**Background**

Police and army search teams need a tracked bomb disposal robot: a remotely driven tracked vehicle with a jointed arm, a gripper and cameras. It works in train and coach aisles, in yards and on streets, so that nobody has to walk up to a suspect object.

**Goals**

- Lift 8 kg at full reach straight ahead, 0.7 m or more beyond the vehicle's nose.
- Pick objects off the floor and reach 1.2 m high. The gripper opens 130 mm.
- Work to either side without turning the vehicle.
- Hold its load if power fails.
- Carry and fire a recoilless disruptor with a 31 mm barrel. No single act or short circuit may fire it.
- Drive at 2 km/h, turn on the spot on tarmac, climb a 25° ramp and mount a 150 mm kerb.
- Give an all-round view from at least 0.5 m up.
- Run for 3 hours at a mean 100 W. It charges from the teams' 24 V chargers.

**Constraints**

- At most 520 mm wide, and 1.2 m long over running gear and tail.
- At most 75 kg, for a short lift by two people.
- Outdoor use to IP54, down to −15 °C.
- The arm works at full load for minutes in a mission, not for hours.
- It may trail a tether, which must stay off the tracks. The tail must not catch on steps.
- 60 robots a year. This is a premium product: reliability comes before cost.
- The maker is a small machine and welding shop. Its mill can't stand a half-metre workpiece on end, and its gear hobber cuts only plain spur teeth.

The designer's answer:

## What the aisle and the 8 kg ask for

The robot can't turn in a 520 mm aisle, so the arm needs a turret. The load cases use estimated masses, still to be weighed: 66 kg in all, of which the upper link with disruptor mount is 8 kg, wrist and gripper 3.3 kg, and lower link 2 kg.

- **Shoulder, arm level, no disruptor fitted:** (8 × 1.08 + 8 × 0.57 + 3.3 × 0.9 + 2 × 0.17) × 9.81 = 162 N m.
- **Tipping forward over the front road wheel:** load and arm give 14.6 kg m. The other 53 kg, taken at the middle of the ground contact, give 53 × 0.35 = 18.5 kg m.
- **Ramp with load:** 74 × 9.81 × sin 25° = 307 N.

## Layout: what fits between the tracks

| Choice | Alternative | Why it loses |
|---|---|---|
| Tracks with a raised nose | Four wheels | A 150 mm kerb asks for wheels of about 300 mm. Their tops stand above the shoulder axis at 256 mm and bar the arm from the sides. The track is 206 mm high beside the turret. |
| Track motors inside the track units | Motors across the hull | Two motors 200 mm long don't fit end to end in 248 mm. |
| Worm drives in the arm | Linear actuators | Over the shoulder's 170°, an 80 mm crank has a lever of 80 × cos 85° = 7 mm at the ends: 162 / 0.007 = 23 kN. |
| Motors along the links | Motors on the joint axes | The gearmotor is 123 mm long; the lower link is 104 mm wide over its bars. |
| Lead-acid batteries at the rear | Lithium, about 6 kg lighter | They are ballast: 6 × 0.63 = 3.8 kg m of the tipping reserve would go. Yet they miss the 3 hours: lithium iron phosphate sized for 300 Wh at −15 °C, with steel to keep the weight and a lock against charging below 0 °C, must replace them; check its fit in the bay, and test it with the teams' chargers. |

The hull is a 679 × 254 mm tub with 45 mm under its floor. The batteries lie at the rear and the turret at the front. The camera mast hangs on a rack behind the arm.

## Axes: need against drive

The arm's four worm sets are alike: module 3, one start, 23 teeth, 48 mm centres. A lead angle of 6.3° gives about 50% efficiency, so the large gearmotor delivers 16 × 23 × 0.5 = 184 N m and the small one 4.2 × 23 × 0.5 = 48 N m.

| Axis | Need | Rated |
|---|---|---|
| Each track | 307 / 2 × 0.0566 = 8.7 N m on the ramp; 13 to 17 N m turning at friction 0.7, as the weight spreads out or sits under the wheels | 18 N m, peak 30 |
| Turret | 175 × sin 10° = 30 N m on a 10° side slope | 40 N m |
| Shoulder | 162 N m | 180 N m |
| Elbow | about 94 N m | 100 N m; same drive as the shoulder |
| Wrist pitch | 8 × 9.81 × 0.27 + 3 = 24 N m | 40 N m |
| Wrist roll | 8 kg held 100 mm off centre: 7.8 N m | 10 N m |
| Grip | 78 / (2 × 0.3) = 130 N a jaw | 2,200 / 2 × 21 / 117 = 197 N |
| Camera pan, tilt | 1 kg at 50 mm: 0.5 N m | 2 N m |

The turret's two bearings stand 59 mm apart and take 175 / 0.059 = 3 kN each. At the shoulder, six 5 mm dowels on a 19 mm radius carry the torque into the bars: 180 / (6 × 0.019) = 1.6 kN each, or 80 MPa in shear.

## Tracks that stay tight in the cold

Each motor lies lengthways between side plates 62 mm apart. A three-start worm with a 24-tooth wheel turns the drive through the right angle to the sprocket. The sprocket halves engage 32 mm of the 76.2 mm belt, against a peak pull of 30 / 0.0566 = 530 N.

The aluminium wheel stubs are 0.02 mm tight in 40 mm bearings. Cooling by 35 K takes away 35 × 12 × 10⁻⁶ × 40 = 0.017 mm, so only 0.003 mm of grip is left at −15 °C. A turning tolerance can use that up, so the drawing must let the stubs vary upward only.

The rear wheel slides 4 mm either way. An M8 bolt, reached through a window in the side plate, tensions the belt.

## Pieces for sixty robots a year

No mould or die pays at this volume.

| Pieces | Material | Process and what it asks |
|---|---|---|
| Hull tub | aluminium 5052-H32 | Laser, bend, weld; 3 mm sheet with 4 mm inside bends |
| Side plates, decks | aluminium 6061-T6 | Laser; then bore bearing seats and countersink |
| Housings, link bars, wheels | aluminium 6061-T6 | Mill or turn; rounded pocket corners |
| Turret and pan spindles, finger links | aluminium 7075-T6 | Turn; laser |
| Arm worms | 16MnCr5 | Turn, harden, polish |
| Worm wheels | phosphor bronze | Turn, then mill the tooth gaps |
| Joint shafts | 42CrMo4 | Turn, mill hexagons |
| Slide rails, belt guides, cable clamps | acetal | Mill |
| Cleats | TPU | Saw from profile, weld to the belt |
| Wrist cap | PA12 | Powder printing |

The hobber can't cut a throated wheel, so the gaps are milled with 4° of draft, and each worm is lapped with its own wheel. The upper link is too long to bore on end. Its two heads, each 127 mm long, are bored first and butt-welded to the beam.

Motors, bearings, belts, cameras, radio, batteries and connectors are bought.

## Two cables up the arm

One 7.5 mm cable carries power, bus and video; another carries only the firing pair. Both loop on the deck to allow ±110° of slew, then follow the left bar to a junction box.

A shot takes the guarded switch on the arm, a relay that the console's key closes, and the controller's switches, one in each lead. At rest the relay shorts the firing leads together.

## Assembly and service

The track units are built apart and bolted on from inside the hull. Electronics and batteries follow, then the front deck with slew drive and turret, the other decks and the rack. The arm, gripper and mast go on last. In each worm drive the worm is screwed in after its wheel. With the mast cable unplugged, six screws open the battery bay.

## Check against the brief

| Target | Verdict |
|---|---|
| 8 kg ahead, 0.7 m beyond the nose | Reach met: 0.80 m. The lift isn't shown yet: it needs 162 / (16 × 23) = 44% from the worm, close to the 50% assumed; measure that on a first drive, also cold, and weigh the arm; test the tipping reserve |
| Floor pick-up, 1.2 m high | Met: tips reach the floor; grip point at 1.34 m |
| 130 mm opening | Met: 150 mm |
| Work to either side | Met to 110° each way, but about 6 kg straight out tips the robot. On the way round, a level lower link, its underside at 238 mm, would strike the track noses, 251 mm high; the controller's limits must lift it over them. The driving camera's bracket is hollowed at its lower corner and clears the left track by 5 mm; a plain corner would overlap it by up to 4 mm from about 33° to 61° |
| Hold without power | Met at shoulder and elbow, where the brakes hold 0.3 × 176 × 23 = 1,214 N m, at turret and wrist pitch with 0.2 × 64 × 23 = 294 N m, and at the grip, whose M8 thread locks itself; missed at wrist roll, which has no brake; its gearmotor needs a power-off brake, the wrist cap more depth, and the cable's socket, which sits right behind the motor, a new place |
| 31 mm disruptor, safe firing | To be tested: the bore has the barrel's nominal size, so its sliding fit and grip need a trial, as does the firing circuit, once every single short in it has been worked through |
| 2 km/h | Met: 2.26 km/h |
| Turn on tarmac, 25° ramp | Torque met: 8.7 of 18 N m on the ramp; turning takes up to 17, or 17 × 74 / 66 = 19 with the 8 kg aboard, for seconds and within the 30 N m peak; grip to be tested |
| 150 mm kerb | To be tested; nose axle at 183 mm |
| View from 0.5 m | Met: 0.56 m, pan ±180°, but the antenna hides a strip about 5° wide; the claw camera, held above 0.5 m, must cover it. The arm as drawn, its elbow at 0.55 m, hides part of the view ahead until it is lowered |
| 3 h at 100 W, 24 V | Missed: 24 × 15 = 360 Wh nominal, but about 0.8 × 360 = 288 Wh at this current, and less in the cold. The charging socket is fused at 3 A: ask the teams for their chargers' current |
| 520 mm wide | Met: 459 mm over the handle studs, 465 mm with the camera head panned out and tilted down |
| 1.2 m long | Met: 1,085 mm |
| 75 kg | Estimated 66 kg, to be weighed; 8 kg over my own 57.7 kg budget |
| IP54, −15 °C | To be tested: sealing, batteries and the wheel fits, which have little to spare |
| Tether and tail | To be tested; the guide swings up 70° |
| Premium cost | Not costed |

Three more weak spots remain. The controller limits slew and reach to the side, as if the gripper always held 8 kg: the shoulder's current can't show a load that its worm holds. It keeps the arm folded on steep ramps, where 175 × sin 25° = 74 N m exceeds the turret's 70 N m peak. A tilt sensor on the main board gives it the slope, and tipping tests with the disruptor fitted must set both limits. The shoulder's worm flanks see an estimated 570 MPa, over the 520 MPa or so that DIN 3996 gives this bronze for long life. The drive is meant for minutes at full load, not continuous running; this needs a life test.

Still missing from the model that follows, and both hold up its release:

- brake on wrist roll
- lithium batteries with ballast and charging lock

design.py (build123d, millimetres) builds the pieces and their assembly, and ends with product, the parts list, where each made piece names the folder of its shop programs. Its other words: bodies: what moves as one, the first standing still; joins: how the copies of a body hold; joints: a tree, each at 0 in the pose drawn; stops: copies that meet at the end of a range; loops: pins that close a linkage; couples: gears, screws, belts and cables; rolls: how it runs on the floor; order: each copy with the way it comes from, and how far; show: about six seconds of the product at work; along: threaded on before the wire is fixed; yearly: how many are made in a year; spec: the ratings, loads, sizes and flows of such a product; drives: what moves each axis; tools: tool points with their payload; harnesses: wires and cables with their ends, holds and runs, cut to length; tolerances: datums, sizes and fits that matter, by piece. Part 1 of 5:

FILE: design.py
"""Tracked bomb disposal robot: two track units, hull, six-axis arm, and a pan-tilt camera on a rack."""

from collections import defaultdict
from contextlib import contextmanager
from functools import cache
from math import acos, atan2, cos, degrees, dist, hypot, pi, radians, sin, sqrt, tan

from build123d import *


# x is the robot's right, y is forward from the rear axle. Pieces drawn in side view have X forward, Y up and Z to the right.
PX, NX, PY, NY, PZ, NZ = (1, 0, 0), (-1, 0, 0), (0, 1, 0), (0, -1, 0), (0, 0, 1), (0, 0, -1)
BOTH = (-1, 1)
CUT = Mode.SUBTRACT

# Stock, threads and fits
SHEET, PLATE, DECK = 3.04, 4.76, 6.35
PITCH = {2.5: 0.45, 3: 0.5, 4: 0.7, 5: 0.8, 6: 1, 8: 1.25}
CLEAR = {2.5: 2.9, 3: 3.4, 4: 4.5, 5: 5.5, 6: 6.6, 8: 9}
LEAD_IN, PILOT_PLAY, PRESS, RELIEF = 0.5, 0.06, 0.03, 1.1
BEARINGS = {"6804": (20, 32, 7), "6808": (40, 52, 7), "6808NR": (40, 52, 7), "6905": (25, 42, 9), "6005": (25, 47, 12), "6205": (25, 52, 15), "6008": (40, 68, 15),
            "71900": (10, 22, 6), "71903": (17, 30, 7)}
SHIM, END_FLOAT = 0.4, 0.1  # behind the bearing in each cover: the shims are picked to leave the shaft this float
EDGE_BREAK = 0.3  # chamfered on the open edges of pieces that are too large to tumble; left out of the solids
LID_GAP, SEAM_W, SEAM_DEPTH, SEAM_SAW = 0.3, 0.6, 0.4, 32

LINK_ANGLE, BOOM_ANGLE, CLAW_ANGLE, FINGER_ANGLE, TILT_ANGLE = 118.5, 18.5, -83, -8.5, -25

# Track unit; belt and sprocket to ISO 5296, 800H300
AXLE_Z, WHEEL_PITCH, SPROCKET_AT = 56, 235, (829, 183)
WHEELS = [(k * WHEEL_PITCH, AXLE_Z) for k in range(4)]
WHEEL_CLOCK = (-26, 38, 31, 43)
WHEEL_R, SPROCKET_R, SPROCKET_TEETH, SPROCKET_W, SPROCKET_HEX, AXLE_HEX = 41.5, 55.9, 28, 17, 14, 22
GROOVE_FLOOR, GROOVE_DEPTH, GROOVE_FLANK, GROOVE_R = 4.19, 3.05, 20, 1.6  # ISO 5294, pitch H
BELT_W, BELT_TEETH, BELT_TOOTH, BELT_BACK, BELT_CORD = 76.2, 160, 2.3, 4.2, 0.7
CLEATS, CLEAT_FOOT, CLEAT_TOP, CLEAT_H = 40, 26, 20, 8
TRACK_GAP, HUB_END, HUB_D, DISC_BOLTS = 62, 39, 40, 28
HUB_TIGHT, HUB_SHOULDER, WHEEL_WALL = 0.02, 43, 2.5  # the stubs stay tight in their bearings down to -20 C
PLATE_IN, PLATE_OUT = TRACK_GAP / 2, TRACK_GAP / 2 + PLATE
PLATE_LOBE, PLATE_FOOT, PLATE_NOTCH, WHEEL_SEAT = 37, 39, 58, BEARINGS["6808NR"][1] - 0.01
SPACERS, SPACER_D, STAND_OFF = [(84, 92), (353, 116), (622, 92)], 16, 17
STAND_OFF_FOOT, BACKING_WASHER = (36, 4.5), (8.4, 30, 4)  # they clamp the hull's wall between them, and spread the track's moment into it
COVER_AT, COVER_SIZE = (650, 148), (200, 58)
COVER_SCREWS = [(COVER_AT[0] + 86 * i, COVER_AT[1] + 23 * j) for i in (-1, 0, 1) for j in BOTH]
HANDLE_AT, HANDLE_SPAN, HANDLE_DROP, HANDLE_D, HANDLE_OFF, HANDLE_BEND, HANDLE_EYE = (416, 149), 110, 40, 7, 8, 14, 4
GUIDES, GUIDE_SCREWS = (66, 762), [(-7, -11), (7, -11)]  # along the upper run from the rear wheel, and above it
RAIL, RAIL_W, RAIL_SCREWS = (110, 720), 10, [(s, -11) for s in (170, 340, 515, 635)]
FORK, FORK_LOCKS, FORK_SCREW, FORK_TRAVEL = (52, 106, 38, 82), [(97, 54), (97, 72)], (64, 60), 4
FORK_BOSS, FORK_BOSS_H, FORK_PLAY = 56, 4.5, 0.3  # a boss round each rear bearing slides in the side plate, and carries the wheel's load into it
TENSION_Z, TENSION_WINDOW, STOP, STOP_SCREWS = 63, (110, 137, 49, 92), (134, 150, 46, 84), [(144, 54), (144, 76)]
SHOE_SCREWS, FORK_BUSH = [(80, FORK[2] - 21, z) for z in (-14, 14)], (5.3, 8, 5)
MOTOR_CABLE_AT = (500, 122)


# Worm drives: X along the worm, Y toward it from the wheel, Z along the wheel's axis
class WormSet:
    """A right-handed ZA worm and its throated wheel, to DIN 3975."""

    def __init__(self, module, starts, teeth, worm_d, worm_length, wheel_d, face, floor):
        self.module, self.starts, self.teeth, self.worm_d, self.half, self.wheel_d, self.face = module, starts, teeth, worm_d, worm_length / 2, wheel_d, face
        self.centres, self.lead, self.ratio, self.floor = (worm_d + module * teeth) / 2, pi * module * starts, teeth / starts, floor
        self.tip_d, self.root_d, self.neck_d = worm_d + 2 * module, worm_d - 2.4 * module, worm_d - 2.4 * module - 0.4


ARM_SET = WormSet(module=3, starts=1, teeth=23, worm_d=27, worm_length=32, wheel_d=76, face=20, floor=2.55)  # 200 N m puts 5.8 kN on two teeth, and along the worm
TRACK_SET = WormSet(module=2, starts=3, teeth=24, worm_d=24, worm_length=26, wheel_d=53.5, face=15, floor=1.7)
GAP_DRAFT = 4  # the hobber cuts no throat, so the gaps are milled: each has a floor as wide as the mill, and opens from there
# No thread is ground here: the worms are polished, the wheels' flanks ball-milled, and each pair is lapped together by hand and kept together
ARM_CENTRES, TRACK_CENTRES, WORM_PLAY, WHEEL_PLAY = ARM_SET.centres, TRACK_SET.centres, 0.06, 0.08
WHEEL_ROOM, WHEEL_HUB, WHEEL_HEX, END_HEX, SHAFT_STEP, SHAFT_END = 78, 10.5, 27, 19, 25, 48
SHOULDER_SEAT, BOOM_SEAT = ("6005", 37), ("6905", 32)  # a joint's bearing, and the bore of its seal
NEEDLE, THRUST_RACE, THRUST_CAGE = (17, 23, 12), (17, 30, 2.75), (17.05, 30, 3)  # HK1712, LS1730, and AXK1730 on an AS1730
WORM_BORE, WORM_SEAT, WORM_END, PLUG_THREAD, PLUG_PITCH, PLUG_PILOT, PLUG_END = 34, 19.2, 37, 36, 1.5, 28, 39
THRUST_SEAT = WORM_END - NEEDLE[2]
MOTOR_PLATE, BAY_HALF = 10, 21
MOTOR_PLATE_SCREWS = [(-WORM_END - MOTOR_PLATE / 2, ARM_CENTRES + 16.5 * s) for s in BOTH]
GEARBOX_BACK, GEARBOX_SCREWS, LID_SCREWS = -84, [(-72, -2), (-72, 26), (-72, 46)], (10, 170, 270)
WORM_SEAL, WORM_SEAL_AT, GEARBOX_FILLER = (20, 30, 7), GEARBOX_BACK + 12, (-8, -36, 0)
WORM_CAP, WORM_CAP_FACE, ANVIL_WAY = (16, 4), 27, 15  # end cover EC 16 x 4; it shuts the way by which an anvil backs the nose bearing's inner ring and the worm
MESH_WINDOW, MESH_WINDOW_D, MESH_WINDOW_Z = [(-10, 20), (5, 20)], 20, (-9, 11)  # blunts the edges where the worm's bore breaks into the wheel's room
TRACK_FLANGE, TRACK_PILOT, TRACK_SHIM = 47.14, 38.1, 0.4  # NEMA 23 hole pattern and pilot; the shims set the worm's end play
# Gearmotors: diameter, length, pilot, screw circle, shaft, across its flats, shaft length.
ARM_MOTOR = (40, 123, 22, 32, 10, 6, 17)  # three stages 56, motor 40 x 36 (0.13 N m at 6900 rpm), brake 14, encoder and driver 17
LIGHT_MOTOR = (40, 84, 22, 32, 10, 6, 17)  # two stages 33, flat motor 40 x 20 (0.08 N m at 3700 rpm), brake 14, encoder and driver 17
BRAKE_AND_DRIVER = (38, 31)
CLAW_MOTOR = (32, 62, 16, 26, 8, 6, 15)  # three stages 40, motor 16, driver 6
GRIP_MOTOR, GRIP_TAIL = (32, 78, 16, 26, 6, 4, 15), [(22, 45), (26, 70)]  # three stages 26 x 33 with a flange, motor 22 x 39 (0.03 N m at 11300 rpm), driver 6
HEAD_MOTOR = (25, 56, 10, 19, 6, 4, 15)  # four stages 35, motor 14, encoder and driver 7
TRACK_MOTOR = 200  # one stage 48, brushed motor 110, brake and encoder 42

# Hull
HULL_HALF, HULL_REAR, HULL_FRONT, HULL_FOOT, DECK_UNDER, WALL = 127, -22, 657, 45, 157, 10
GASKET, GASKET_SET = 1.5, 1.2
HULL_RIM, HULL_FLOOR, HULL_IN, DECK_TOP = DECK_UNDER - GASKET_SET, HULL_FOOT + SHEET, HULL_HALF - SHEET, DECK_UNDER + DECK
HULL_BEND, DECK_RAIL, DECK_SPLIT = 4, 12, 340
LID_SPLIT, CROSS_RAIL = 205, 16  # the rear deck is the lid of the battery bay; the socket deck ahead of it stays shut over the boards
TRACK_X = HULL_HALF + STAND_OFF + PLATE_OUT
RAIL_X = HULL_IN - DECK_RAIL / 2
REAR_DECK_Y, SOCKET_DECK_Y, FRONT_DECK_Y, END_SCREW_X = (60, 170), (240, 325), (355, 490, 630), (-55, 55)
ARM_SOCKETS, SMALL_SOCKETS = [(-30, 265), (30, 265)], [(-92, y) for y in range(224, 309, 28)]
SWITCH_AT = (90, 184)
EYE_BLOCKS = [(s * 109, HULL_REAR + WALL / 2) for s in BOTH]
NOSE_CAMERA_Z, GAUGE_AT, GAUGE = 128, (96, 112), (28, 40)
NOSE_SCREWS = [(s * x, z, 0) for s in BOTH for x, z in ((34, 57), (42, 139), (114, 139))]
GAUGE_SCREWS = [(GAUGE_AT[0] + 8.5 * s, 83, 0) for s in BOTH]
BATTERY, BATTERY_AT, BATTERY_POST_X = (98, 151, 95), [(-51, 72), (51, 72)], 107
MAIN_BOARD, MAIN_BOARD_AT, BOARD, BOARD_Z = (200, 130), (0, 280), 1.6, HULL_FOOT + 10
MAIN_BOARD_HOLES = [(x, y) for x in (-95, 0, 95) for y in (-60, 60)]
AXIS_BOARD, AXIS_BOARD_AT, AXIS_BOARD_HOLES = (132, 36), (0, 375), [(-62, -13), (-62, 13), (62, -13), (62, 13)]
FUSE_BLOCK, FUSE_BLOCK_AT, FUSE_BLOCK_HOLES, VENT_AT = (48, 26, 30), (50, 183), [(-30, 0), (30, 0)], (250, 122)
CONTACTOR, CONTACTOR_AT, CONTACTOR_HOLES, CONTACTOR_POLES = (38, 36), (-20, 183), [(-24, 0), (24, 0)], [(0, -9), (0, 9)]

# Radio box, rack, antenna and tether guide
BOX, BOX_TOP, BOX_SCREWS = (-112, 112, 2, 164), 195, [(s * 102, y) for s in BOTH for y in (30, 154)]
RADIO, RADIO_AT, RADIO_SCREWS = (90, 60, 18), (-20, 60), [(-50, 0), (50, 0)]
RACK_X, RACK_Y, RACK_Z, POST_D, POST_FOOT, RACK_RAIL_D = 110, (12, 108), 409, 14, 171, 12
POSTS = [(s * RACK_X, y) for s in BOTH for y in RACK_Y]
POST_SCREW_Z, POST_BOSS, POST_TOP, RACK_WALL = 183, 13, 415, 2
ANTENNA_AT, ANTENNA_BAR, ANTENNA_TOP, AERIAL_SOCKET = (138, 60), (220, 230), 662, (BOX[1], 72, 178)
TETHER_PIVOT, TETHER_ROLLER, TETHER_HALF, TETHER_SCREWS, TETHER_PIN_Y = (-67, 69), (-170, 52), 15, (70, 135), -54
TETHER_NOSE, TETHER_ARM, TETHER_WHEEL, TETHER_STOP, TETHER_SWING = 5, 30, (36.5, 46, 49), 9.6, 70
TETHER_SLOPE = degrees(atan2(TETHER_ROLLER[1] - TETHER_PIVOT[1], TETHER_ROLLER[0] - TETHER_PIVOT[0]))
TETHER_PIN_SCREWS, TETHER_SIDE_SCREW = [(-64, z, 0) for z in (143, 154)], (-34, 113, -TETHER_HALF)

# Arm
TURRET_Y, SLEW_Z, SHOULDER_AHEAD, SHOULDER_Z, LINK, BOOM = 555, 118, 62, 256, 340, 470
FOOT_CIRCLE, COLLAR_D, SLEW_FOOT = 120, 82, -28
SLEW_PLATE_SCREWS, SLEW_PLATE_PINS = [(ARM_CENTRES + 12 * i, 21.5 * j) for i in BOTH for j in BOTH], [(ARM_CENTRES, 21.5 * s) for s in BOTH]
TURRET_R, TURRET_HALF, TURRET_TAIL, TURRET_FOOT = 44, 28, -181, 82
LID_EDGE = WORM_END - 3  # flat lids from here on open the motor and board bays; the covers with the bearings stay behind the hubs
TURRET_SCREWS, TURRET_LID_SCREWS = [(-26, 75.5), (-44, 12), (36, 75.5), (38, 24)], [(TURRET_TAIL + 10, 4.5), (-56, 4.5), (TURRET_TAIL + 10, 75.5), (-62, 75.5)]
SPINDLE_SCREWS = [(29 * i, 14 * j) for i in BOTH for j in BOTH]
TURRET_SOCKET, TURRET_CAMERA_SOCKET, TURRET_CLAMP = (-86, 19), (-62, 18), (-112, 50)
DRIVE_CAMERA_AT, CAMERA_BRACKET_SCREWS = (19, 77), [(75, -6), (75, 8)]
BAR_IN, BAR_OUT, BAR_W, BAR_EYE, HUB_CIRCLE, HUB_SPIGOT = 38, 52, 37, 25, 38, 28
HUB_DOWELS, DOWEL_FOOT = (HUB_CIRCLE, 3, 30), 30  # they carry the torque, in holes reamed through bar and hub together once the link is screwed up
BRACE_AT, BRACE_SCREWS, BAR_CLAMPS = 146, (-8, 8), (146, 292)
CLAMP_HALF, CLAMP_SCREW, CLAMP_CABLE, ARM_CABLE = 8, 14, 5, 7.5
BOOM_R, BOOM_HALF, BOOM_UNDER, BOOM_TOP, BOOM_NOSE = 47, 24, 24, 72, 35
BOOM_HEAD = 80  # the mill can't bore the whole link on end: its two short heads are bored first, butt-welded to it in a jig and dressed flush
PITCH_STOP = (BOOM - 31, 13, -BOOM_HALF)
GREASE_SCREWS = [(x, BOOM_TOP, 0) for x in (0, BOOM)]
BOOM_BOSSES, BOOM_BOARD_AT, BOOM_WIRE_HOLE = (182, 326), (254, 46), (179, 48)
CLAW_CAMERA_SOCKET, AIM_SOCKET, WRIST_FEED_SOCKET = (331, BOOM_TOP, 0), (302, BOOM_TOP, 6), (296, BOOM_UNDER, 6)
CLIP_SCREW, CLIP_EYE, CLIP_FOOT = (410, 64, -BOOM_HALF), (8, 2.75), 2  # keeps the claw camera's cable on the side away from the line of fire
JUNCTION, JUNCTION_SCREWS = (126, 166, 268), [(160.5, 30.5), (160.5, 65), (215, 30), (263, 54)]
JUNCTION_SOCKETS, ARMING_SWITCH, FIRING_SOCKET = [(126, 56, -39), (126, 26, -39)], (196, 46, -44), (250, 50, -44)
SADDLE, SADDLE_SCREWS, MOUNT_RAIL, MOUNT_DEPTH, MOUNT_Z, MOUNT_PIN = (226, 270), (233, 263), (136, 303), 20, 52, 6
RING_X, RING_W, RING_AT, RING_EAR, RING_FOOT, SLEEVE_D, RING_SCREWS = 166, 48, 106, 152, 52, 54, (-14, 14)
MOUNT_Y = RING_FOOT - MOUNT_DEPTH / 2
SADDLE_PINS, RAIL_PIN, RING_PIN = [(x, BOOM_TOP, -8) for x in SADDLE_SCREWS], (sum(SADDLE) / 2, MOUNT_Y, MOUNT_Z - 12), (RING_X, RING_FOOT, MOUNT_Z)  # dowels take the recoil
SLEEVE_BORE, SLEEVE_HALF, SLEEVE_SLIT, SLEEVE_HINGE = 31, 34, 1.6, 1.2
AIM_CAMERA_AT, AIM_SCREWS, BLAST_ROOM = (118, 13), [(MOUNT_Y, MOUNT_Z + 6 * s) for s in BOTH], 26  # the camera looks past the barrel, 41 off its axis

# Wrist and gripper: X along the gripper from the pitch axis, Y the way it opens
CLAW_OFFSET, WRIST, WRIST_HALF, WRIST_BACK, WRIST_FRONT = 82, (-12, 66), 30, -32, 68
BRACKET_SCREWS, BRACKET_PIN = [(53, -24), (53, 24), (53, 38)], (30, 24)
WRIST_SCREWS = [(y, z) for y in (-26, 62) for z in (-24, 24)]
SPUR_TEETH, ROLL_TEETH, SPUR_W, SPUR_PLAY = 38, 50, 7, 0.08  # module 1
ROLL_CENTRES, SPINDLE_NOSE, PALM_CIRCLE = (SPUR_TEETH + ROLL_TEETH) / 2, 76, 32
KNUCKLE_X, KNUCKLE_OUT, KNUCKLE_IN, FINGER, CRANK, CRANK_ANGLE = 108, 46, 33, 120, 22, -95
PALM_HALF, LINK_Z, PIN_D, JAW, JAW_FACE, JAW_PAD = 21, 10, 5, 62, 19, (42, 19)
FINGER_SHUT, FINGER_OPEN = -12.9, 23.6
GRIP_FACE, CUP_FLOOR, CAPSULE_FLANGE = 55, -38, -50  # the grip motor's face, and the slip ring behind its tail
WRIST_SOCKET, CLAW_CAMERA_SCREWS = (-30, 46, 0), [(2, -10), (2, 10)]

# Mast and camera head: x and y from the pan axis
MAST_AT, MAST_FOOT, MAST_STEP, MAST_TOP, MAST_D, MAST_HEAD_D = (-150, 132), 296, 391, 448, 54, 66
CAP_FOOT, COLLAR_FOOT, COLLAR_TOP, PAN_SEAL = 284, 427, 454, (45, 52, 4)
MAST_CLAMP, MAST_CLAMP_SCREWS, MAST_SCREWS = (329, 390), [(x, z) for x in (-11, 11) for z in (335, 384)], (346, 360)
PAN_MOTOR_Z, PAN_SCREW_Z, RING_SCREW_Z, COLLAR_SCREW_Z, COLLAR_SCREWS, HEAD_FOOT = 372, 384, 403, 444, range(40, 360, 60), 455
BARREL_Z, BARREL, BARREL_CIRCLE = 481, (-42, 52), 40
TILT_RISE, GEAR_CASE, GEAR_CASE_R, TILT_ARM, END_CAP = 2 * SPUR_TEETH, -63, 28, 60, 80
CAMERA_REAR, CAMERA_FRONT, CAMERA_H, CAMERA_W, CAMERA_X, TRUNNION = -23, 46, 56, 60, 5, 46.5
CAMERA_WINDOW, LAMP_FACE_SCREW = (35, 45, 5), (-15.5, 0)
LAMP, LAMP_Y, LAMP_W, LAMP_H, LAMP_SCREWS = (-11, 38), 54, 82, 40, [(14 * i, 16 * j) for i in BOTH for j in BOTH]
CAMERA_GROMMET, LAMP_SOCKET = (16, -15, SHEET), (-6, 8, SHEET)
CAMERA_BACK_SCREWS, LAMP_FOOT_SCREWS = [(23.5 * i, 25.5 * j) for i in BOTH for j in BOTH], (0, 24)


# ---------------------------------------------------------------- sketches and features


def polar(r, angle, centre=(0, 0)):
    return centre[0] + r * cos(radians(angle)), centre[1] + r * sin(radians(angle))


def circle_of(d, count, start=0, centre=(0, 0)):
    return [polar(d / 2, start + 360 * k / count, centre) for k in range(count)]


def at_x(x, points):
    return [(x, y, z) for y, z in points]


def at_y(y, points):
    return [(x, y, z) for x, z in points]


def at_z(z, points):
    return [(x, y, z) for x, y in points]


def tangents(circles):
    """The outward normal of the straight that leads from each circle (x, y, r) to the next."""
    return [degrees(atan2(b[1] - a[1], b[0] - a[0]) - acos((a[2] - b[2]) / dist(a[:2], b[:2]))) for a, b in zip(circles, circles[1:] + circles[:1])]


def wrap(*circles):
    """A face of straights and arcs round circles (x, y, r), anticlockwise; a negative radius is hollow, 0 a corner."""
    normals, edges = tangents(circles), []
    for k, (x, y, r) in enumerate(circles):
        come, go, (u, v, s) = normals[k - 1], normals[k], circles[(k + 1) % len(circles)]
        turn = (go - come) % 360 if r > 0 else -((come - go) % 360)
        if r:
            edges.append(Edge.make_three_point_arc(*(polar(r, come + turn * f, (x, y)) for f in (0, 0.5, 1))))
        edges.append(Edge.make_line(polar(r, go, (x, y)), polar(s, go, (u, v))))
    return Face(Wire(edges))


def outline(*corners):
    """A face through corners (x, y) or (x, y, fillet radius), anticlockwise."""
    circles = []
    for k, corner in enumerate(corners):
        here, r = Vector(corner[:2]), corner[2] if len(corner) > 2 else 0
        back, on = ((Vector(c[:2]) - here).normalized() for c in (corners[k - 1], corners[(k + 1) % len(corners)]))
        centre = here + (back + on).normalized() * (r / sin(radians(back.get_angle(on)) / 2)) if r else here
        circles.append((centre.X, centre.Y, r if on.cross(back).Z > 0 else -r))
    return wrap(*circles)


def rect(x0, x1, y0, y1, r=0):
    return outline((x0, y0, r), (x1, y0, r), (x1, y1, r), (x0, y1, r))


def centred(centre, width, height, r=0):
    return rect(centre[0] - width / 2, centre[0] + width / 2, centre[1] - height / 2, centre[1] + height / 2, r)


def slot(a, b, width):
    return wrap((*a, width / 2), (*b, width / 2))


def disc(centre, d):
    return Pos(centre) * Face(Wire.make_circle(d / 2))


def hexagon(across):
    return outline(*circle_of(across / cos(pi / 6), 6, 30))


def pad(sketch, start, end, plane=Plane.XY, mode=Mode.ADD):
    """Extrudes a sketch between two offsets of a plane."""
    extrude(plane.offset(min(start, end)) * sketch, amount=abs(end - start), dir=plane.z_dir, mode=mode)


def pocket(sketch, start, end, plane=Plane.XY):
    pad(sketch, start, end, plane, CUT)


def revolved(profile):
    """The solid that a profile of (diameter, z) sweeps round Z."""
    points = [(d / 2, 0, z) for k, (d, z) in enumerate(profile) if (d, z) != profile[k - 1]]
    return Solid.revolve(Face(Wire.make_polygon(points)), 360, Axis.Z)


def turned(start, *steps, ends=LEAD_IN):
    """Revolves a stepped shaft from z = start through steps (diameter, up to z), with both ends chamfered."""
    profile, z = [], start
    for d, to in steps:
        profile, z = profile + [(d, z), (d, to)], to
    first, last = steps[0][0], steps[-1][0]
    add(revolved([(0, start), (first - 2 * ends, start), (first, start + ends), *profile[1:-1], (last, z - ends), (last - 2 * ends, z), (0, z)]))


def facing(points, way):
    return [Plane(origin=p, z_dir=way).location for p in points]


def holes(points, way, *steps, mouth=0, point=False):
    """Stepped holes (diameter, down to depth) in the face that looks toward way; mouth is a chamfer, point the drill's cone."""
    profile, depth = [], 0
    for d, to in steps:
        profile, depth = profile + [(d, -depth), (d, -to)], to
    tool = revolved([(0, 0), (steps[0][0] + 2 * mouth, 0), (steps[0][0], -mouth), *profile[1:], (0, -depth - 0.3 * steps[-1][0] * point)])
    add([place * tool for place in facing(points, way)], mode=CUT)


def tapped(points, way, m, depth):
    """Blind threads, drilled two pitches deeper."""
    holes(points, way, (m, depth), (round(m - PITCH[m] + 0.01, 1), depth + 2 * PITCH[m]), point=True)


def dowelled(points, way, d, depth):
    """Blind reamed holes, drilled a little deeper."""
    holes(points, way, (d, depth), (round(d - 0.2, 1), depth + 1), point=True)


def countersunk(points, way, m, depth):
    """Clearance holes for ISO 10642 heads."""
    holes(points, way, (CLEAR[m], depth), mouth=(2.24 * m - CLEAR[m]) / 2)


def seam_path(r, start, end, centre=(0, 0)):
    """The middle of the saw as it runs round a bulge."""
    return [polar(r - SEAM_DEPTH + SEAM_SAW / 2, a, centre) for a in (start, (start + end) / 2, end)]


def seam(path):
    """The fine line round the middle of a gear housing: an arc, and perhaps a straight on from its end."""
    with BuildSketch() as kerf:
        SlotArc(Edge.make_three_point_arc(*path[:3]), SEAM_SAW)
        for end in path[3:]:
            add(slot(path[2], end, SEAM_SAW))
    extrude(kerf.sketch, amount=SEAM_W / 2, both=True, mode=CUT)


def gear_outline(module, teeth, play):
    """Involute teeth of 20 degrees, the first on +X."""
    r, pressure = module * teeth / 2, radians(20)
    base, root, tip = r * cos(pressure), r - 1.25 * module, r + module
    involute = lambda a: tan(a) - a
    half = lambda q: degrees((pi * module / 2 - play) / (2 * r) + involute(pressure) - involute(acos(min(base / q, 1))))
    radii, edges = [root + (tip - root) * k / 5 for k in range(6)], []
    for k in range(teeth):
        a, step = 360 * k / teeth, 360 / teeth
        edges += [Edge.make_spline([Vector(polar(q, a - half(q))) for q in radii]),
                  Edge.make_three_point_arc(*(polar(tip, a + s * half(tip)) for s in (-1, 0, 1))),
                  Edge.make_spline([Vector(polar(q, a + half(q))) for q in radii[::-1]]),
                  Edge.make_three_point_arc(polar(root, a + half(root)), polar(root, a + step / 2), polar(root, a + step - half(root)))]
    return Face(Wire(edges))


def thread_width(gears, r):
    """The thickness of a worm's thread along its axis, without play."""
    return pi * gears.module / 2 - (2 * r - gears.worm_d) * tan(radians(20))


def worm_groove_width(gears, r):
    return pi * gears.module - thread_width(gears, r) + WORM_PLAY


def worm_thread(gears):
    """Cuts the grooves; one crosses +X at z = 0."""
    root, top = gears.root_d / 2, gears.tip_d / 2 + 0.3
    section = Face(Wire.make_polygon([(r, 0, s * worm_groove_width(gears, r) / 2) for r, s in ((root, -1), (top, -1), (top, 1), (root, 1))]))
    one_turn = Solid.sweep(section, Wire([Edge.make_helix(gears.lead, gears.lead, gears.worm_d / 2)]), is_frenet=True)
    turns = int((gears.half + 1.5 * gears.module) / gears.lead) + 1
    for start in range(gears.starts):
        for k in range(-turns, turns):
            add(Pos(0, 0, k * gears.lead) * Rot(0, 0, 360 * start / gears.starts) * one_turn, mode=CUT, clean=False)


def gap_section(gears, z):
    """What the worm's thread sweeps out of the wheel in one plane, as the two roll together; the gap lies on +Y."""
    pitch_r, shares = gears.module * gears.teeth / 2, [k / 10 for k in range(11)]
    root, reach = (gears.centres - sqrt((gears.worm_d / 2 + depth * gears.module) ** 2 - z ** 2) for depth in (1.2, 1))

    def swept(r, side):
        angles = []
        for a in (acos(min(reach / r, 1)) * k / 40 for k in range(-40, 41)):
            drop = gears.centres - r * cos(a)
            width = gears.floor * pitch_r / r if r == root else thread_width(gears, hypot(drop, z)) + WHEEL_PLAY
            angles.append(side * (a + (gears.lead * atan2(-z, drop) / (2 * pi) + side * width / 2 - r * sin(a)) / pitch_r))
        return polar(r, 90 - side * degrees(max(angles)))

    def flank(side):
        points = [swept(root + (pitch_r + 1.7 * gears.module - root) * share, side) for share in shares]
        return [Vector(side * max(side * u + (y - v) * tan(radians(GAP_DRAFT)) for u, v in points[:k + 1]), y, z) for k, (_, y) in enumerate(points)]

    left, right = map(flank, BOTH)
    return Wire([Edge.make_spline(right, parameters=shares), Edge.make_line(right[-1], left[-1]), Edge.make_spline(left[::-1], parameters=shares), Edge.make_line(left[0], right[0])])


def tooth_gap(gears):
    return Solid.make_loft([gap_section(gears, (gears.face / 2 + 0.3) * k / 3) for k in range(-3, 4)])


def worm_wheel_blank(gears, hub_d, hub_half):
    with BuildPart() as blank:
        turned(-hub_half, (hub_d, -gears.face / 2), (gears.wheel_d, gears.face / 2), (hub_d, hub_half), ends=0)
        Torus(gears.centres, gears.worm_d / 2 - gears.module, mode=CUT)
    return blank.part


def worm_teeth(gears):
    """Cuts the gaps; a tooth stays on +Y."""
    gap = tooth_gap(gears)
    add([Rot(0, 0, 360 * (k + 0.5) / gears.teeth) * gap for k in range(gears.teeth)], mode=CUT)


def belt_circles(offset):
    """Sprocket, rear wheel and front road wheel, grown to a line that lies offset outside the belt's land."""
    return ((*SPROCKET_AT, SPROCKET_R + offset), *((*WHEELS[k], WHEEL_R + BELT_TOOTH + offset) for k in (0, 3)))


def along_belt(count):
    """Evenly spaced places on the belt's land, from the sprocket's nose on; X points outward."""
    circles = belt_circles(BELT_CORD)
    normals, legs = tangents(circles), []
    for k, (x, y, r) in enumerate(circles):
        u, v, s = circles[(k + 1) % 3]
        legs += [(r * radians((normals[k] - normals[k - 1]) % 360), (x, y), r, normals[k - 1], True),
                 (dist(polar(r, normals[k], (x, y)), polar(s, normals[k], (u, v))), (x, y), r, normals[k], False)]
    length, spots = sum(leg[0] for leg in legs), []
    for k in range(count):
        run = (circles[0][2] * radians(-normals[2] % 360) + length * k / count) % length
        for size, centre, r, angle, curved in legs:
            if run <= size:
                spots.append(Pos(centre) * Rot(0, 0, angle + degrees(run / r) * curved) * Pos(r - BELT_CORD, run * (not curved)))
                break
            run -= size
    return spots


UPPER_RUN = Pos(WHEELS[0]) * Rot(0, 0, tangents(belt_circles(0))[0] - 90) * Pos(0, WHEEL_R)


def on_upper_run(points, shift=0):
    return [tuple((UPPER_RUN * Pos(s + shift, h)).position)[:2] for s, h in points]


def crank_pin(finger_angle):
    return polar(CRANK, finger_angle + CRANK_ANGLE, (KNUCKLE_X, KNUCKLE_IN))


# ---------------------------------------------------------------- track units


def side_plate(face, outer):
    """A wedge plate whose open face looks toward face x Z."""
    edge = []
    for k, (x, y) in enumerate(WHEELS[:3]):
        arch = [(x + 35, 26, -8), (x + WHEEL_PITCH / 2, 41 - 420, -420), (x + WHEEL_PITCH - 35, 26, -8)]
        edge += [(x, y, PLATE_LOBE), *(arch if k == 1 else [(x + 38, PLATE_FOOT - 8, -8), (x + WHEEL_PITCH - 38, PLATE_FOOT - 8, -8)])]
    horns = [(*polar(PLATE_NOTCH + 4.1, a, SPROCKET_AT), 4) for a in (-92, 143)]
    way, top = (0, 0, face), face * PLATE
    with BuildPart() as plate:
        pad(wrap(*edge, (*WHEELS[3], PLATE_LOBE), horns[0], (*SPROCKET_AT, -PLATE_NOTCH), horns[1]), 0, top)
        pocket(rect(*TENSION_WINDOW, 5), 0, top)
        pocket(centred(COVER_AT, 160, 34, 12), 0, top)
        for (x, y), width in [(WHEELS[0], FORK_BOSS + FORK_PLAY), *((p, CLEAR[5] if outer else FORK_BUSH[1] + 0.2) for p in FORK_LOCKS)]:
            pocket(slot((x - FORK_TRAVEL, y), (x + FORK_TRAVEL, y), width), 0, top)
        holes(at_z(top, WHEELS[1:]), way, (WHEEL_SEAT, PLATE))
        holes(at_z(top, SPACERS), way, (CLEAR[8], PLATE))
        holes(at_z(top, COVER_SCREWS + [p for s in GUIDES for p in on_upper_run(GUIDE_SCREWS, s)]), way, (4, PLATE))
        countersunk(at_z(top, STOP_SCREWS + [(SPROCKET_AT[0] + x, SPROCKET_AT[1] - y) for x, y in GEARBOX_SCREWS]), way, 5, PLATE)
        countersunk(at_z(top, on_upper_run(RAIL_SCREWS)), way, 4, PLATE)
        if outer:
            holes(at_z(top, circle_of(HANDLE_SPAN, 2, 0, HANDLE_AT)), way, (CLEAR[5], PLATE))
        else:
            holes(at_z(top, [MOTOR_CABLE_AT]), way, (20.4, PLATE))
    return plate.part


def make_left_outer_plate():
    return side_plate(-1, True)


def make_left_inner_plate():
    return side_plate(1, False)


def make_right_outer_plate():
    return side_plate(1, True)


def make_right_inner_plate():
    return side_plate(-1, False)


def make_motor_cover():
    with BuildPart() as cover:
        with BuildSketch():
            RectangleRounded(*COVER_SIZE, 16)
            with Locations([(x - COVER_AT[0], y - COVER_AT[1]) for x, y in COVER_SCREWS]):
                Circle(CLEAR[4] / 2, mode=CUT)
        extrude(amount=SHEET)
    return cover.part


def wheel(half, shoulder):
    with BuildSketch() as hollows:  # between hub, rim and three ribs, on both sides of a web
        Circle(WHEEL_R - WHEEL_WALL)
        Circle(HUB_SHOULDER / 2 + 0.5, mode=CUT)
        with PolarLocations(WHEEL_R / 2, 3):
            Rectangle(WHEEL_R, WHEEL_WALL, mode=CUT)
        fillet(hollows.vertices(), 5)
    with BuildPart() as roller:
        turned(-HUB_END, (HUB_D + HUB_TIGHT, -shoulder), (HUB_SHOULDER, -half), (2 * WHEEL_R, half), (HUB_SHOULDER, shoulder), (HUB_D + HUB_TIGHT, HUB_END))
        for s in BOTH:
            tapped(at_z(s * HUB_END, circle_of(DISC_BOLTS, 2)), (0, 0, s), 6, 15)
            pocket(hollows.sketch, s * WHEEL_WALL / 2, s * half)
        holes([(0, 0, HUB_END)], PZ, (16, 2 * HUB_END))
    return roller.part


def make_road_wheel():
    return wheel(26, PLATE_OUT - 7)


def make_rear_wheel():
    return wheel(22, PLATE_IN - 7.2)


def guide_disc(d, count):
    with BuildPart() as flange:
        with BuildSketch():
            Circle(d / 2)
            with PolarLocations(d / 2 - 13, count):
                Circle(6.5, mode=CUT)
            with PolarLocations(DISC_BOLTS / 2, 2):
                Circle(CLEAR[6] / 2, mode=CUT)
        extrude(amount=SHEET)
    return flange.part


def make_wheel_disc():
    return guide_disc(102, 10)


def make_sprocket_disc():
    return guide_disc(128, 14)


def make_sprocket():
    root, mouth = SPROCKET_R - GROOVE_DEPTH, GROOVE_FLOOR / 2 + 2 * GROOVE_DEPTH * tan(radians(GROOVE_FLANK))
    groove = outline((root, -GROOVE_FLOOR / 2), (root + 2 * GROOVE_DEPTH, -mouth), (root + 2 * GROOVE_DEPTH, mouth), (root, GROOVE_FLOOR / 2))
    with BuildPart() as sprocket:
        with BuildSketch() as teeth:
            Circle(SPROCKET_R)
            with PolarLocations(0, SPROCKET_TEETH):
                add(groove, mode=CUT)
            fillet(teeth.vertices(), GROOVE_R)
        extrude(amount=SPROCKET_W)
        holes(at_z(SPROCKET_W, circle_of(70, 6)), PZ, (26, SPROCKET_W))
        holes([(0, 0, SPROCKET_W)], PZ, (19, 7.5))
        holes(at_z(SPROCKET_W, circle_of(DISC_BOLTS, 2, 90)), PZ, (6, SPROCKET_W))
        pocket(hexagon(SPROCKET_HEX + 0.05), 0, SPROCKET_W)
    return sprocket.part


def make_sprocket_axle():
    with BuildPart() as axle:
        turned(-22, (20, 22))
        pad(hexagon(AXLE_HEX), -9, 9)
        pad(hexagon(SPROCKET_HEX), -31, 31)
        for s in BOTH:
            tapped([(0, 0, 31 * s)], (0, 0, s), 6, 12)
    return axle.part


def track_wheel_blank():
    return worm_wheel_blank(TRACK_SET, 28, 9)


def make_track_worm_wheel():
    with BuildPart() as gear:
        add(track_wheel_blank())
        worm_teeth(TRACK_SET)
        pocket(hexagon(AXLE_HEX - PRESS), -9, 9)
    return gear.part


def tang_socket(z):
    pocket(slot((0, -3.7), (0, 3.7), ARM_MOTOR[5] + 0.1), z, z + 8)


def track_worm_blank():
    with BuildPart() as blank:
        turned(GEARBOX_BACK + 2, (17, GEARBOX_BACK + 9 - RELIEF), (16.4, GEARBOX_BACK + 9), (WORM_SEAL[0], -TRACK_SET.half - 20),
               (TRACK_SET.neck_d, -TRACK_SET.half), (TRACK_SET.tip_d, TRACK_SET.half), (13, 16), (9.4, 16 + RELIEF), (10, 22))
        tang_socket(GEARBOX_BACK + 2)
    return blank.part


def make_track_worm():
    with BuildPart() as worm:
        add(track_worm_blank())
        worm_thread(TRACK_SET)
    return worm.part


def track_gearbox_blank():
    nose = [(36, -36, 35), (36, 13, 9), (WORM_CAP_FACE, 23, 9), (WORM_CAP_FACE, 46, 1), (17, 55, 4)]
    with BuildPart() as box:
        pad(outline((GEARBOX_BACK, -10), (-50, -10, 10), (-30, -36, 20), *nose, (-50, 55, 10), (-56, 65), (GEARBOX_BACK, 65)), -21, 18)
        pad(rect(GEARBOX_BACK, -60, -10, 65), -PLATE_IN, PLATE_IN)
        holes([(0, 0, 18)], PZ, (55, 27), (32, 34), (26, 39), mouth=LEAD_IN)
        holes([(GEARBOX_BACK, TRACK_CENTRES, 0)], NX, (TRACK_PILOT, 2.5), mouth=LEAD_IN)
        holes([(GEARBOX_BACK + 2.5, TRACK_CENTRES, 0)], NX, (30, WORM_SEAL_AT + WORM_SEAL[2] - GEARBOX_BACK - 2.5), (29, 96.5), (22, 103.5), mouth=LEAD_IN)
        holes([(WORM_CAP_FACE, TRACK_CENTRES, 0)], PX, WORM_CAP, (ANVIL_WAY, WORM_CAP[1] + 1), mouth=LEAD_IN)
        holes([GEARBOX_FILLER], NY, (12, 13))
        tapped(at_z(18, [polar(31.5, a) for a in LID_SCREWS]), PZ, 3, 8)
        tapped(at_x(GEARBOX_BACK, circle_of(TRACK_FLANGE * 2 ** 0.5, 4, 45, (TRACK_CENTRES, 0))), NX, 4, 12)
        for s in BOTH:
            tapped(at_z(s * PLATE_IN, GEARBOX_SCREWS), (0, 0, s), 5, 13)
    return box.part


def make_track_gearbox():
    with BuildPart() as box:
        add(track_gearbox_blank())
        pocket(slot(*MESH_WINDOW, MESH_WINDOW_D), *MESH_WINDOW_Z)
    return box.part


def make_gearbox_lid():
    with BuildPart() as lid:
        turned(11.5, (55 - PILOT_PLAY, 18), (72, 21))
        holes([(0, 0, 11.5)], NZ, (32.01, 4.5 + SHIM + END_FLOAT), (26, 9.5), mouth=LEAD_IN)
        countersunk(at_z(21, [polar(31.5, a) for a in LID_SCREWS]), PZ, 3, 3)
    return lid.part


def make_track_spacer():
    with BuildPart() as spacer:
        turned(-PLATE_IN, (SPACER_D, PLATE_IN))
        for s in BOTH:
            tapped([(0, 0, s * PLATE_IN)], (0, 0, s), 8, 18)
    return spacer.part


def make_stand_off():
    with BuildPart() as sleeve:
        turned(0, STAND_OFF_FOOT, (20, STAND_OFF))
        Hole(CLEAR[8] / 2)
    return sleeve.part


def make_cable_bush():
    with BuildPart() as bush:
        turned(0, (24, STAND_OFF), (20, STAND_OFF + PLATE))
        holes([(0, 0, 0)], NZ, (16, 9), (14.5, STAND_OFF + PLATE))  # M16 x 1.5, for the cable gland
    return bush.part


def tension_cheek(face):
    """Its boss looks toward face x Z."""
    way = (0, 0, -face)
    with BuildPart() as cheek:
        pad(wrap((*WHEELS[0], 32), (FORK[1] - 3, FORK[2] + 4, 3), (FORK[1] - 3, FORK[3] - 4, 3)), 0, face * PLATE)
        add(Pos(WHEELS[0]) * revolved([(d, face * (PLATE + z)) for d, z in ((0, 0), (FORK_BOSS, 0), (FORK_BOSS, FORK_BOSS_H - LEAD_IN), (FORK_BOSS - 2 * LEAD_IN, FORK_BOSS_H), (0, FORK_BOSS_H))]))
        holes(at_z(0, WHEELS[:1]), way, (WHEEL_SEAT, PLATE + 0.4), (HUB_D + 6, PLATE + FORK_BOSS_H))
        holes(at_z(0, FORK_LOCKS), way, (CLEAR[5], PLATE))
        holes(at_z(0, [FORK_SCREW]), way, (PIN_D - 0.02, PLATE))
    return cheek.part


def make_left_tension_cheek():
    return tension_cheek(-1)


def make_right_tension_cheek():
    return tension_cheek(1)


def make_tension_block():
    half = PLATE_IN - PLATE
    with BuildPart() as block:
        pad(rect(*FORK, 2), -half, half)
        holes(at_z(half, [FORK_SCREW]), PZ, (PIN_D + 0.1, 2 * half))
        for s in BOTH:
            tapped(at_z(s * half, FORK_LOCKS), (0, 0, s), 5, 13)
        tapped([(FORK[1], TENSION_Z, 0)], PX, 8, 20)
        tapped([(x, FORK[2], z) for x, _, z in SHOE_SCREWS], NY, 5, 11)
    return block.part


def make_tension_stop():
    with BuildPart() as stop:
        pad(rect(*STOP, 2), -PLATE_IN, PLATE_IN)
        for s in BOTH:
            tapped(at_z(s * PLATE_IN, STOP_SCREWS), (0, 0, s), 5, 13)
    return stop.part


def make_track_shoe():
    foot = SHOE_SCREWS[0][1]
    with BuildPart() as shoe:
        pad(outline((54, foot, 4), (140, foot, 12), (152, 28, 3), (152, FORK[2], 2), (54, FORK[2], 2)), -PLATE_OUT, PLATE_OUT)
        for s in BOTH:
            pocket(outline((50, 29), (110, 34, 4), (110, 42), (50, 42)), s * 26, s * PLATE_OUT)
        holes(SHOE_SCREWS, NY, (10, 10), (CLEAR[5], 21))
    return shoe.part


def make_slide_rail():
    with BuildPart() as rail:
        pad(outline((RAIL[0], -17, 2), (RAIL[1], -17, 2), (RAIL[1], 0, 8), (RAIL[0], 0, 8)), -RAIL_W / 2, RAIL_W / 2)
        holes(at_z(RAIL_W / 2, RAIL_SCREWS), PZ, (4, RAIL_W))
        pocket(slot((371.4, -9.6), (371.4, -20), 11), -RAIL_W / 2, RAIL_W / 2)  # clears the handle's nut
    return rail.part


def make_track_guide():
    with BuildPart() as guide:
        pad(outline((-13, -17, 4), (13, -17, 4), (13, 26, 8), (-13, 26, 8)), 0, 11)
        pocket(rect(-14, 14, -4, 27), 0, 3.5)
        holes(at_z(11, GUIDE_SCREWS), PZ, (8, 3.5), (CLEAR[4], 11))
    return guide.part


def cleat_section():
    return outline((0, -CLEAT_FOOT / 2), (CLEAT_H, -CLEAT_TOP / 2, 3), (CLEAT_H, CLEAT_TOP / 2, 3), (0, CLEAT_FOOT / 2))


def make_cleat():
    with BuildPart() as cleat:
        pad(cleat_section(), -BELT_W / 2, BELT_W / 2)
    return cleat.part


def make_handle():
    half = HANDLE_SPAN / 2
    with BuildPart() as handle:
        with BuildLine() as path:
            FilletPolyline((-half, HANDLE_EYE), (-half, -HANDLE_DROP), (half, -HANDLE_DROP), (half, HANDLE_EYE), radius=HANDLE_BEND)
        with BuildSketch(Plane(origin=(-half, HANDLE_EYE, 0), z_dir=NY)):
            Circle(HANDLE_D / 2)
        sweep(path=path.line)
        holes([(half + HANDLE_D, 0, 0)], PX, (3.2, HANDLE_SPAN + 2 * HANDLE_D))
    return handle.part


def make_handle_stud():
    with BuildPart() as stud:
        turned(-12, (5, 0), (16, 14))
        pocket(slot((0, -12), (0, 2.8), HANDLE_D + 0.6), 2, 14)
        holes([(8, 0, HANDLE_OFF)], PX, (2.98, 16))
    return stud.part


# ---------------------------------------------------------------- hull, rack and tether guide


def hull_section(inset, top=HULL_RIM):
    half, foot, r = HULL_HALF - inset, HULL_FOOT + inset, HULL_BEND + SHEET - inset
    return outline((-half, foot, r), (half, foot, r), (half, top), (-half, top))


def shifted(points, by):
    return [(x + by[0], y + by[1]) for x, y in points]


BOARD_POSTS = shifted(MAIN_BOARD_HOLES, MAIN_BOARD_AT) + shifted(AXIS_BOARD_HOLES, AXIS_BOARD_AT) + shifted(FUSE_BLOCK_HOLES, FUSE_BLOCK_AT) + shifted(CONTACTOR_HOLES, CONTACTOR_AT)
BATTERY_POSTS = [(s * BATTERY_POST_X, BATTERY_AT[0][1] - 20) for s in BOTH]
BATTERY_POST, BATTERY_BAR_Z = BATTERY[2] + GASKET_SET - 8, HULL_FLOOR + BATTERY[2] + GASKET_SET
REAR_DECK_SCREWS = [(s * RAIL_X, y) for s in BOTH for y in REAR_DECK_Y] + [(x, HULL_REAR + WALL / 2) for x in END_SCREW_X]
SOCKET_DECK_SCREWS = [(s * RAIL_X, y) for s in BOTH for y in SOCKET_DECK_Y]
FRONT_DECK_SCREWS = [(s * RAIL_X, y) for s in BOTH for y in FRONT_DECK_Y] + [(x, HULL_FRONT - WALL / 2) for x in END_SCREW_X]
FOOT_SCREWS = circle_of(FOOT_CIRCLE, 6, 30)

HULL_SIDE_HOLES, HULL_FLOOR_HOLES = [(SPACERS, CLEAR[8]), ([MOTOR_CABLE_AT], 16.3), ([VENT_AT], 12.4)], [(BOARD_POSTS, 4.2), (BATTERY_POSTS, CLEAR[5])]


def make_hull_tub():
    with BuildPart() as tub:
        pad(hull_section(0), -HULL_REAR, -HULL_FRONT, Plane.XZ)
        pocket(hull_section(SHEET), -HULL_REAR, -HULL_FRONT, Plane.XZ)
        for spots, d in HULL_SIDE_HOLES:
            holes(at_x(HULL_HALF, spots), PX, (d, 2 * HULL_HALF))
        for spots, d in HULL_FLOOR_HOLES:
            holes(at_z(HULL_FOOT, spots), NZ, (d, SHEET))
    return tub.part


def make_deck_rail():
    with BuildPart() as rail:
        pad(rect(-DECK_RAIL / 2, DECK_RAIL / 2, HULL_REAR + WALL, HULL_FRONT - WALL), -DECK_RAIL, 0)
        holes([(0, y, 0) for y in REAR_DECK_Y + SOCKET_DECK_Y + FRONT_DECK_Y], PZ, (4, DECK_RAIL))
    return rail.part


def make_cross_rail():
    with BuildPart() as rail:
        pad(centred((0, 0), 2 * (HULL_IN - DECK_RAIL), CROSS_RAIL), -DECK_RAIL, 0)
    return rail.part


def make_nose_wall():
    """Drawn upright: X across, Y up, Z outward."""
    with BuildPart() as wall:
        pad(hull_section(SHEET), -WALL, 0)
        pocket(centred((0, NOSE_CAMERA_Z), 44, 36, 6), -5, 0)
        holes([(0, NOSE_CAMERA_Z, 0)], PZ, (20, WALL))
        for s in BOTH:
            for z in range(76, 150, 14):
                pocket(slot((s * 36, z), (s * 114, z), 5), -1.5, 0)
            pocket(centred((s * 72, 98), 84, 76, 9), -WALL, -4.5)
        tapped(NOSE_SCREWS, PZ, 3, 7)
        tapped([(x, HULL_RIM, -WALL / 2) for x in END_SCREW_X], PY, 4, 10)
    return wall.part


def make_rear_wall():
    """Drawn upright: X across, Y up, Z outward."""
    with BuildPart() as wall:
        pad(hull_section(SHEET), -WALL, 0)
        for x0, x1 in ((-112, -20), (20, 72)):
            pocket(rect(x0, x1, 60, 138, 9), -WALL, -4)
        pocket(centred(GAUGE_AT, GAUGE[0] + 0.4, GAUGE[1] + 0.4, 3.5), -WALL, 0)
        holes([(0, z, 0) for z in TETHER_SCREWS], PZ, (CLEAR[6], WALL))
        tapped(GAUGE_SCREWS, PZ, 3, 7)
        tapped([(x, HULL_RIM, -WALL / 2) for x in END_SCREW_X], PY, 4, 11)
    return wall.part


def make_deck_gasket():
    with BuildPart() as gasket:
        pad(rect(-HULL_HALF, HULL_HALF, HULL_REAR, HULL_FRONT, 2), 0, GASKET)
        for ends in ((HULL_REAR + WALL, LID_SPLIT - CROSS_RAIL / 2), (LID_SPLIT + CROSS_RAIL / 2, HULL_FRONT - WALL)):
            pocket(rect(DECK_RAIL - HULL_IN, HULL_IN - DECK_RAIL, *ends, 2), 0, GASKET)
        holes(at_z(GASKET, REAR_DECK_SCREWS + SOCKET_DECK_SCREWS + FRONT_DECK_SCREWS), PZ, (CLEAR[4], GASKET))
    return gasket.part


def rubber_strip(length, width):
    with BuildPart() as strip:
        with BuildSketch():
            Rectangle(length, width)
        extrude(amount=GASKET / 2, both=True)
    return strip.part


def make_deck_seal():
    return rubber_strip(2 * HULL_HALF - 2, DECK - 0.35)


def make_battery_pad():
    return rubber_strip(2 * BATTERY[0], 22)


def make_front_deck():
    with BuildPart() as deck:
        pad(rect(-HULL_HALF, HULL_HALF, DECK_SPLIT + GASKET_SET / 2, HULL_FRONT, 2), 0, DECK)
        holes([(0, TURRET_Y, DECK)], PZ, (COLLAR_D + 0.6, DECK))
        countersunk([(-y, TURRET_Y + x, DECK) for x, y in FOOT_SCREWS], PZ, 8, DECK)
        countersunk(at_z(DECK, FRONT_DECK_SCREWS), PZ, 4, DECK)
    return deck.part


def make_socket_deck():
    with BuildPart() as deck:
        pad(rect(-HULL_HALF, HULL_HALF, LID_SPLIT + LID_GAP, DECK_SPLIT - GASKET_SET / 2, 2), 0, DECK)
        holes(at_z(DECK, ARM_SOCKETS), PZ, (20, DECK))
        holes(at_z(DECK, SMALL_SOCKETS[:3]), PZ, (12, DECK))
        holes(at_z(DECK, SMALL_SOCKETS[3:]), PZ, (16, DECK))
        countersunk(at_z(DECK, SOCKET_DECK_SCREWS), PZ, 4, DECK)
    return deck.part


def make_rear_deck():
    with BuildPart() as deck:
        pad(rect(-HULL_HALF, HULL_HALF, HULL_REAR, LID_SPLIT - LID_GAP, 2), 0, DECK)
        pocket(rect(-92, 92, 100, 156, 10), 0, DECK)  # room over the battery terminals
        holes(at_z(DECK, [SWITCH_AT]), PZ, (22, DECK))
        holes(at_z(DECK, shifted(RADIO_SCREWS, RADIO_AT)), PZ, (3, DECK))
        holes(at_z(DECK, BOX_SCREWS), PZ, (CLEAR[4], DECK))
        holes(at_z(DECK, [p for c in EYE_BLOCKS for p in circle_of(12, 2, 0, c)]), PZ, (4, DECK))
        countersunk(at_z(DECK, REAR_DECK_SCREWS), PZ, 4, DECK)
    return deck.part


def make_battery_tray():
    centre = (0, BATTERY_AT[0][1])
    with BuildPart() as tray:
        pad(centred(centre, 2 * BATTERY_POST_X + 9, BATTERY[1] + 15, 4), 0, 8)
        for spot in BATTERY_AT:
            pocket(centred(spot, BATTERY[0] + 0.8, BATTERY[1] + 0.8, 1), 0, 8)
        holes(at_z(8, BATTERY_POSTS), PZ, (5.8, 8))
    return tray.part


def make_battery_post():
    with BuildPart() as post:
        turned(0, (10, BATTERY_POST), ends=0)
        tapped([(0, 0, 0)], NZ, 5, 11)
        tapped([(0, 0, BATTERY_POST)], PZ, 5, 11)
    return post.part


def make_battery_bar():
    with BuildPart() as bar:
        with BuildSketch():
            RectangleRounded(2 * BATTERY_POST_X + 9.6, 24, 4)
            with GridLocations(2 * BATTERY_POST_X, 0, 2, 1):
                Circle(CLEAR[5] / 2, mode=CUT)
        extrude(amount=SHEET)
    return bar.part


def box_outlines():
    """The radio box's outside and its room."""
    _, x1, y0, y1 = BOX
    side = [(RACK_X, RACK_Y[0], POST_BOSS), (x1 + 8, RACK_Y[0] + 19, -8), (x1 + 8, RACK_Y[1] - 19, -8), (RACK_X, RACK_Y[1], POST_BOSS), (x1 + 8, RACK_Y[1] + 19, -8), (x1 - 5, y1 - 5, 5)]
    room = [(94, y0 + 2, 9), (94, 40, 3), (107, 46, 9), (107, 88, 9), (94, 94, 3), (94, y1 - 4, 9)]
    return wrap(*side, *((-x, y, r) for x, y, r in side[::-1])), outline(*room, *((-x, y, r) for x, y, r in room[::-1]))


def make_box_gasket():
    outside, room = box_outlines()
    with BuildPart() as gasket:
        pad(outside, 0, GASKET)
        pocket(room, 0, GASKET)
        holes(at_z(GASKET, BOX_SCREWS), PZ, (CLEAR[4], GASKET))
    return gasket.part


def make_radio_box():
    (outside, room), foot = box_outlines(), DECK_TOP + GASKET_SET
    with BuildPart() as box:
        pad(outside, foot, BOX_TOP)
        pocket(room, foot, BOX_TOP - 3)
        holes(at_z(BOX_TOP, POSTS), PZ, (POST_D + 0.5, BOX_TOP - POST_FOOT), mouth=LEAD_IN)
        for s in BOTH:
            holes([(s * (RACK_X + POST_BOSS), y, POST_SCREW_Z) for y in RACK_Y], (s, 0, 0), (5, POST_BOSS))
        holes([AERIAL_SOCKET], PX, (6.5, 6))
        tapped(at_z(foot, BOX_SCREWS), NZ, 4, 11)
    return box.part


def make_eye_block():
    with BuildPart() as block:
        pad(rect(-19, 19, -7, 9, 2), 0, 12)
        holes(at_z(12, circle_of(12, 2)), PZ, (8, 4), (CLEAR[4], 12))
        for s in BOTH:
            tapped([(19 * s, 3, 5)], (s, 0, 0), 4, 6)
    return block.part


def make_rack_post():
    with BuildPart() as post:
        turned(POST_FOOT, (POST_D, POST_TOP), ends=0)
    return post.part


def rack_rail(span):
    """A tube along X, coped to the posts at both ends."""
    half = span / 2 - RACK_RAIL_D / 2
    with BuildPart() as rail:
        with BuildSketch(Plane.YZ):
            Circle(RACK_RAIL_D / 2)
            Circle(RACK_RAIL_D / 2 - RACK_WALL, mode=CUT)
        extrude(amount=half, both=True)
        with GridLocations(span, 0, 2, 1):
            Hole(POST_D / 2)
    return rail.part


def make_rack_cross_rail():
    return rack_rail(2 * RACK_X)


def make_rack_side_rail():
    return rack_rail(RACK_Y[1] - RACK_Y[0])


def make_antenna_bar():
    x, y = ANTENNA_AT
    with BuildPart() as bar:
        pad(outline((RACK_X + 3, 0, 2), (128, 0, 3), (128, y - 22, 9), (x + 13, y - 12, 8), (x + 13, y + 12, 8), (128, y + 22, 9), (128, 120, 3), (RACK_X + 3, 120, 2)), *ANTENNA_BAR)
        holes(at_z(ANTENNA_BAR[1], POSTS[2:]), PZ, (POST_D, 10))
        holes([(x, y, ANTENNA_BAR[1])], PZ, (12, 10))
        tapped([(RACK_X + 3, y, sum(ANTENNA_BAR) / 2)], NX, 6, 12)
    return bar.part


def make_antenna_clamp():
    with BuildPart() as strip:
        pad(rect(RACK_X - 15, RACK_X - 3, 0, 120, 2), *ANTENNA_BAR)
        pad(centred((RACK_X - 9, ANTENNA_AT[1]), 12, 24), ANTENNA_BAR[0] - 3, ANTENNA_BAR[1] + 3)  # makes up for the knob's hole
        holes(at_z(ANTENNA_BAR[1], POSTS[2:]), PZ, (POST_D, 10))
        holes([(RACK_X - 15, ANTENNA_AT[1], sum(ANTENNA_BAR) / 2)], NX, (CLEAR[6], 12))
    return strip.part


def make_tether_bracket():
    x, y = TETHER_PIVOT
    with BuildPart() as bracket:
        pad(outline((HULL_REAR, 46), (HULL_REAR, 140), (-40, 160, 4), (-64, 160, 3), (-64, 125, 3), (-42, 125, 5), (-42, y + 14, 5), (x - 14, y + 14, 13), (x - 14, y - 14, 13), (-45, 46, 8)), -TETHER_HALF, TETHER_HALF)
        for s in BOTH:
            pocket(rect(x - 20, -42, 40, y + 20), s * TETHER_NOSE, s * TETHER_HALF)
        holes([(x, y, TETHER_NOSE)], PZ, (12, 2 * TETHER_NOSE))
        with BuildSketch(Pos(TETHER_PIVOT)):  # its ends stop the guide's swing
            SlotArc(Edge.make_three_point_arc(*(polar(TETHER_STOP, TETHER_SLOPE - a) for a in (0.6, TETHER_SWING / 2, TETHER_SWING - 0.6))), 4.2)
        extrude(amount=TETHER_NOSE, both=True, mode=CUT)
        tapped([(HULL_REAR, z, 0) for z in TETHER_SCREWS], PX, 6, 12)
        holes([(TETHER_PIN_Y, 160, 0)], PY, (8.1, 35))
        holes(TETHER_PIN_SCREWS, NX, (4, 10))
        tapped([TETHER_SIDE_SCREW], NZ, 4, 8)
    return bracket.part


def make_tether_pivot():
    with BuildPart() as pivot:
        turned(-TETHER_ARM, (12 - PILOT_PLAY, TETHER_ARM), ends=0.3)
        for s in BOTH:
            tapped([(0, 0, s * TETHER_ARM)], (0, 0, s), 8, 16)
    return pivot.part


def make_tether_sleeve():
    with BuildPart() as sleeve:
        turned(TETHER_NOSE + 0.1, (26, TETHER_ARM), ends=1)
        Hole(6)
        holes([(TETHER_STOP, 0, TETHER_ARM)], PZ, (4.1, TETHER_ARM))
    return sleeve.part
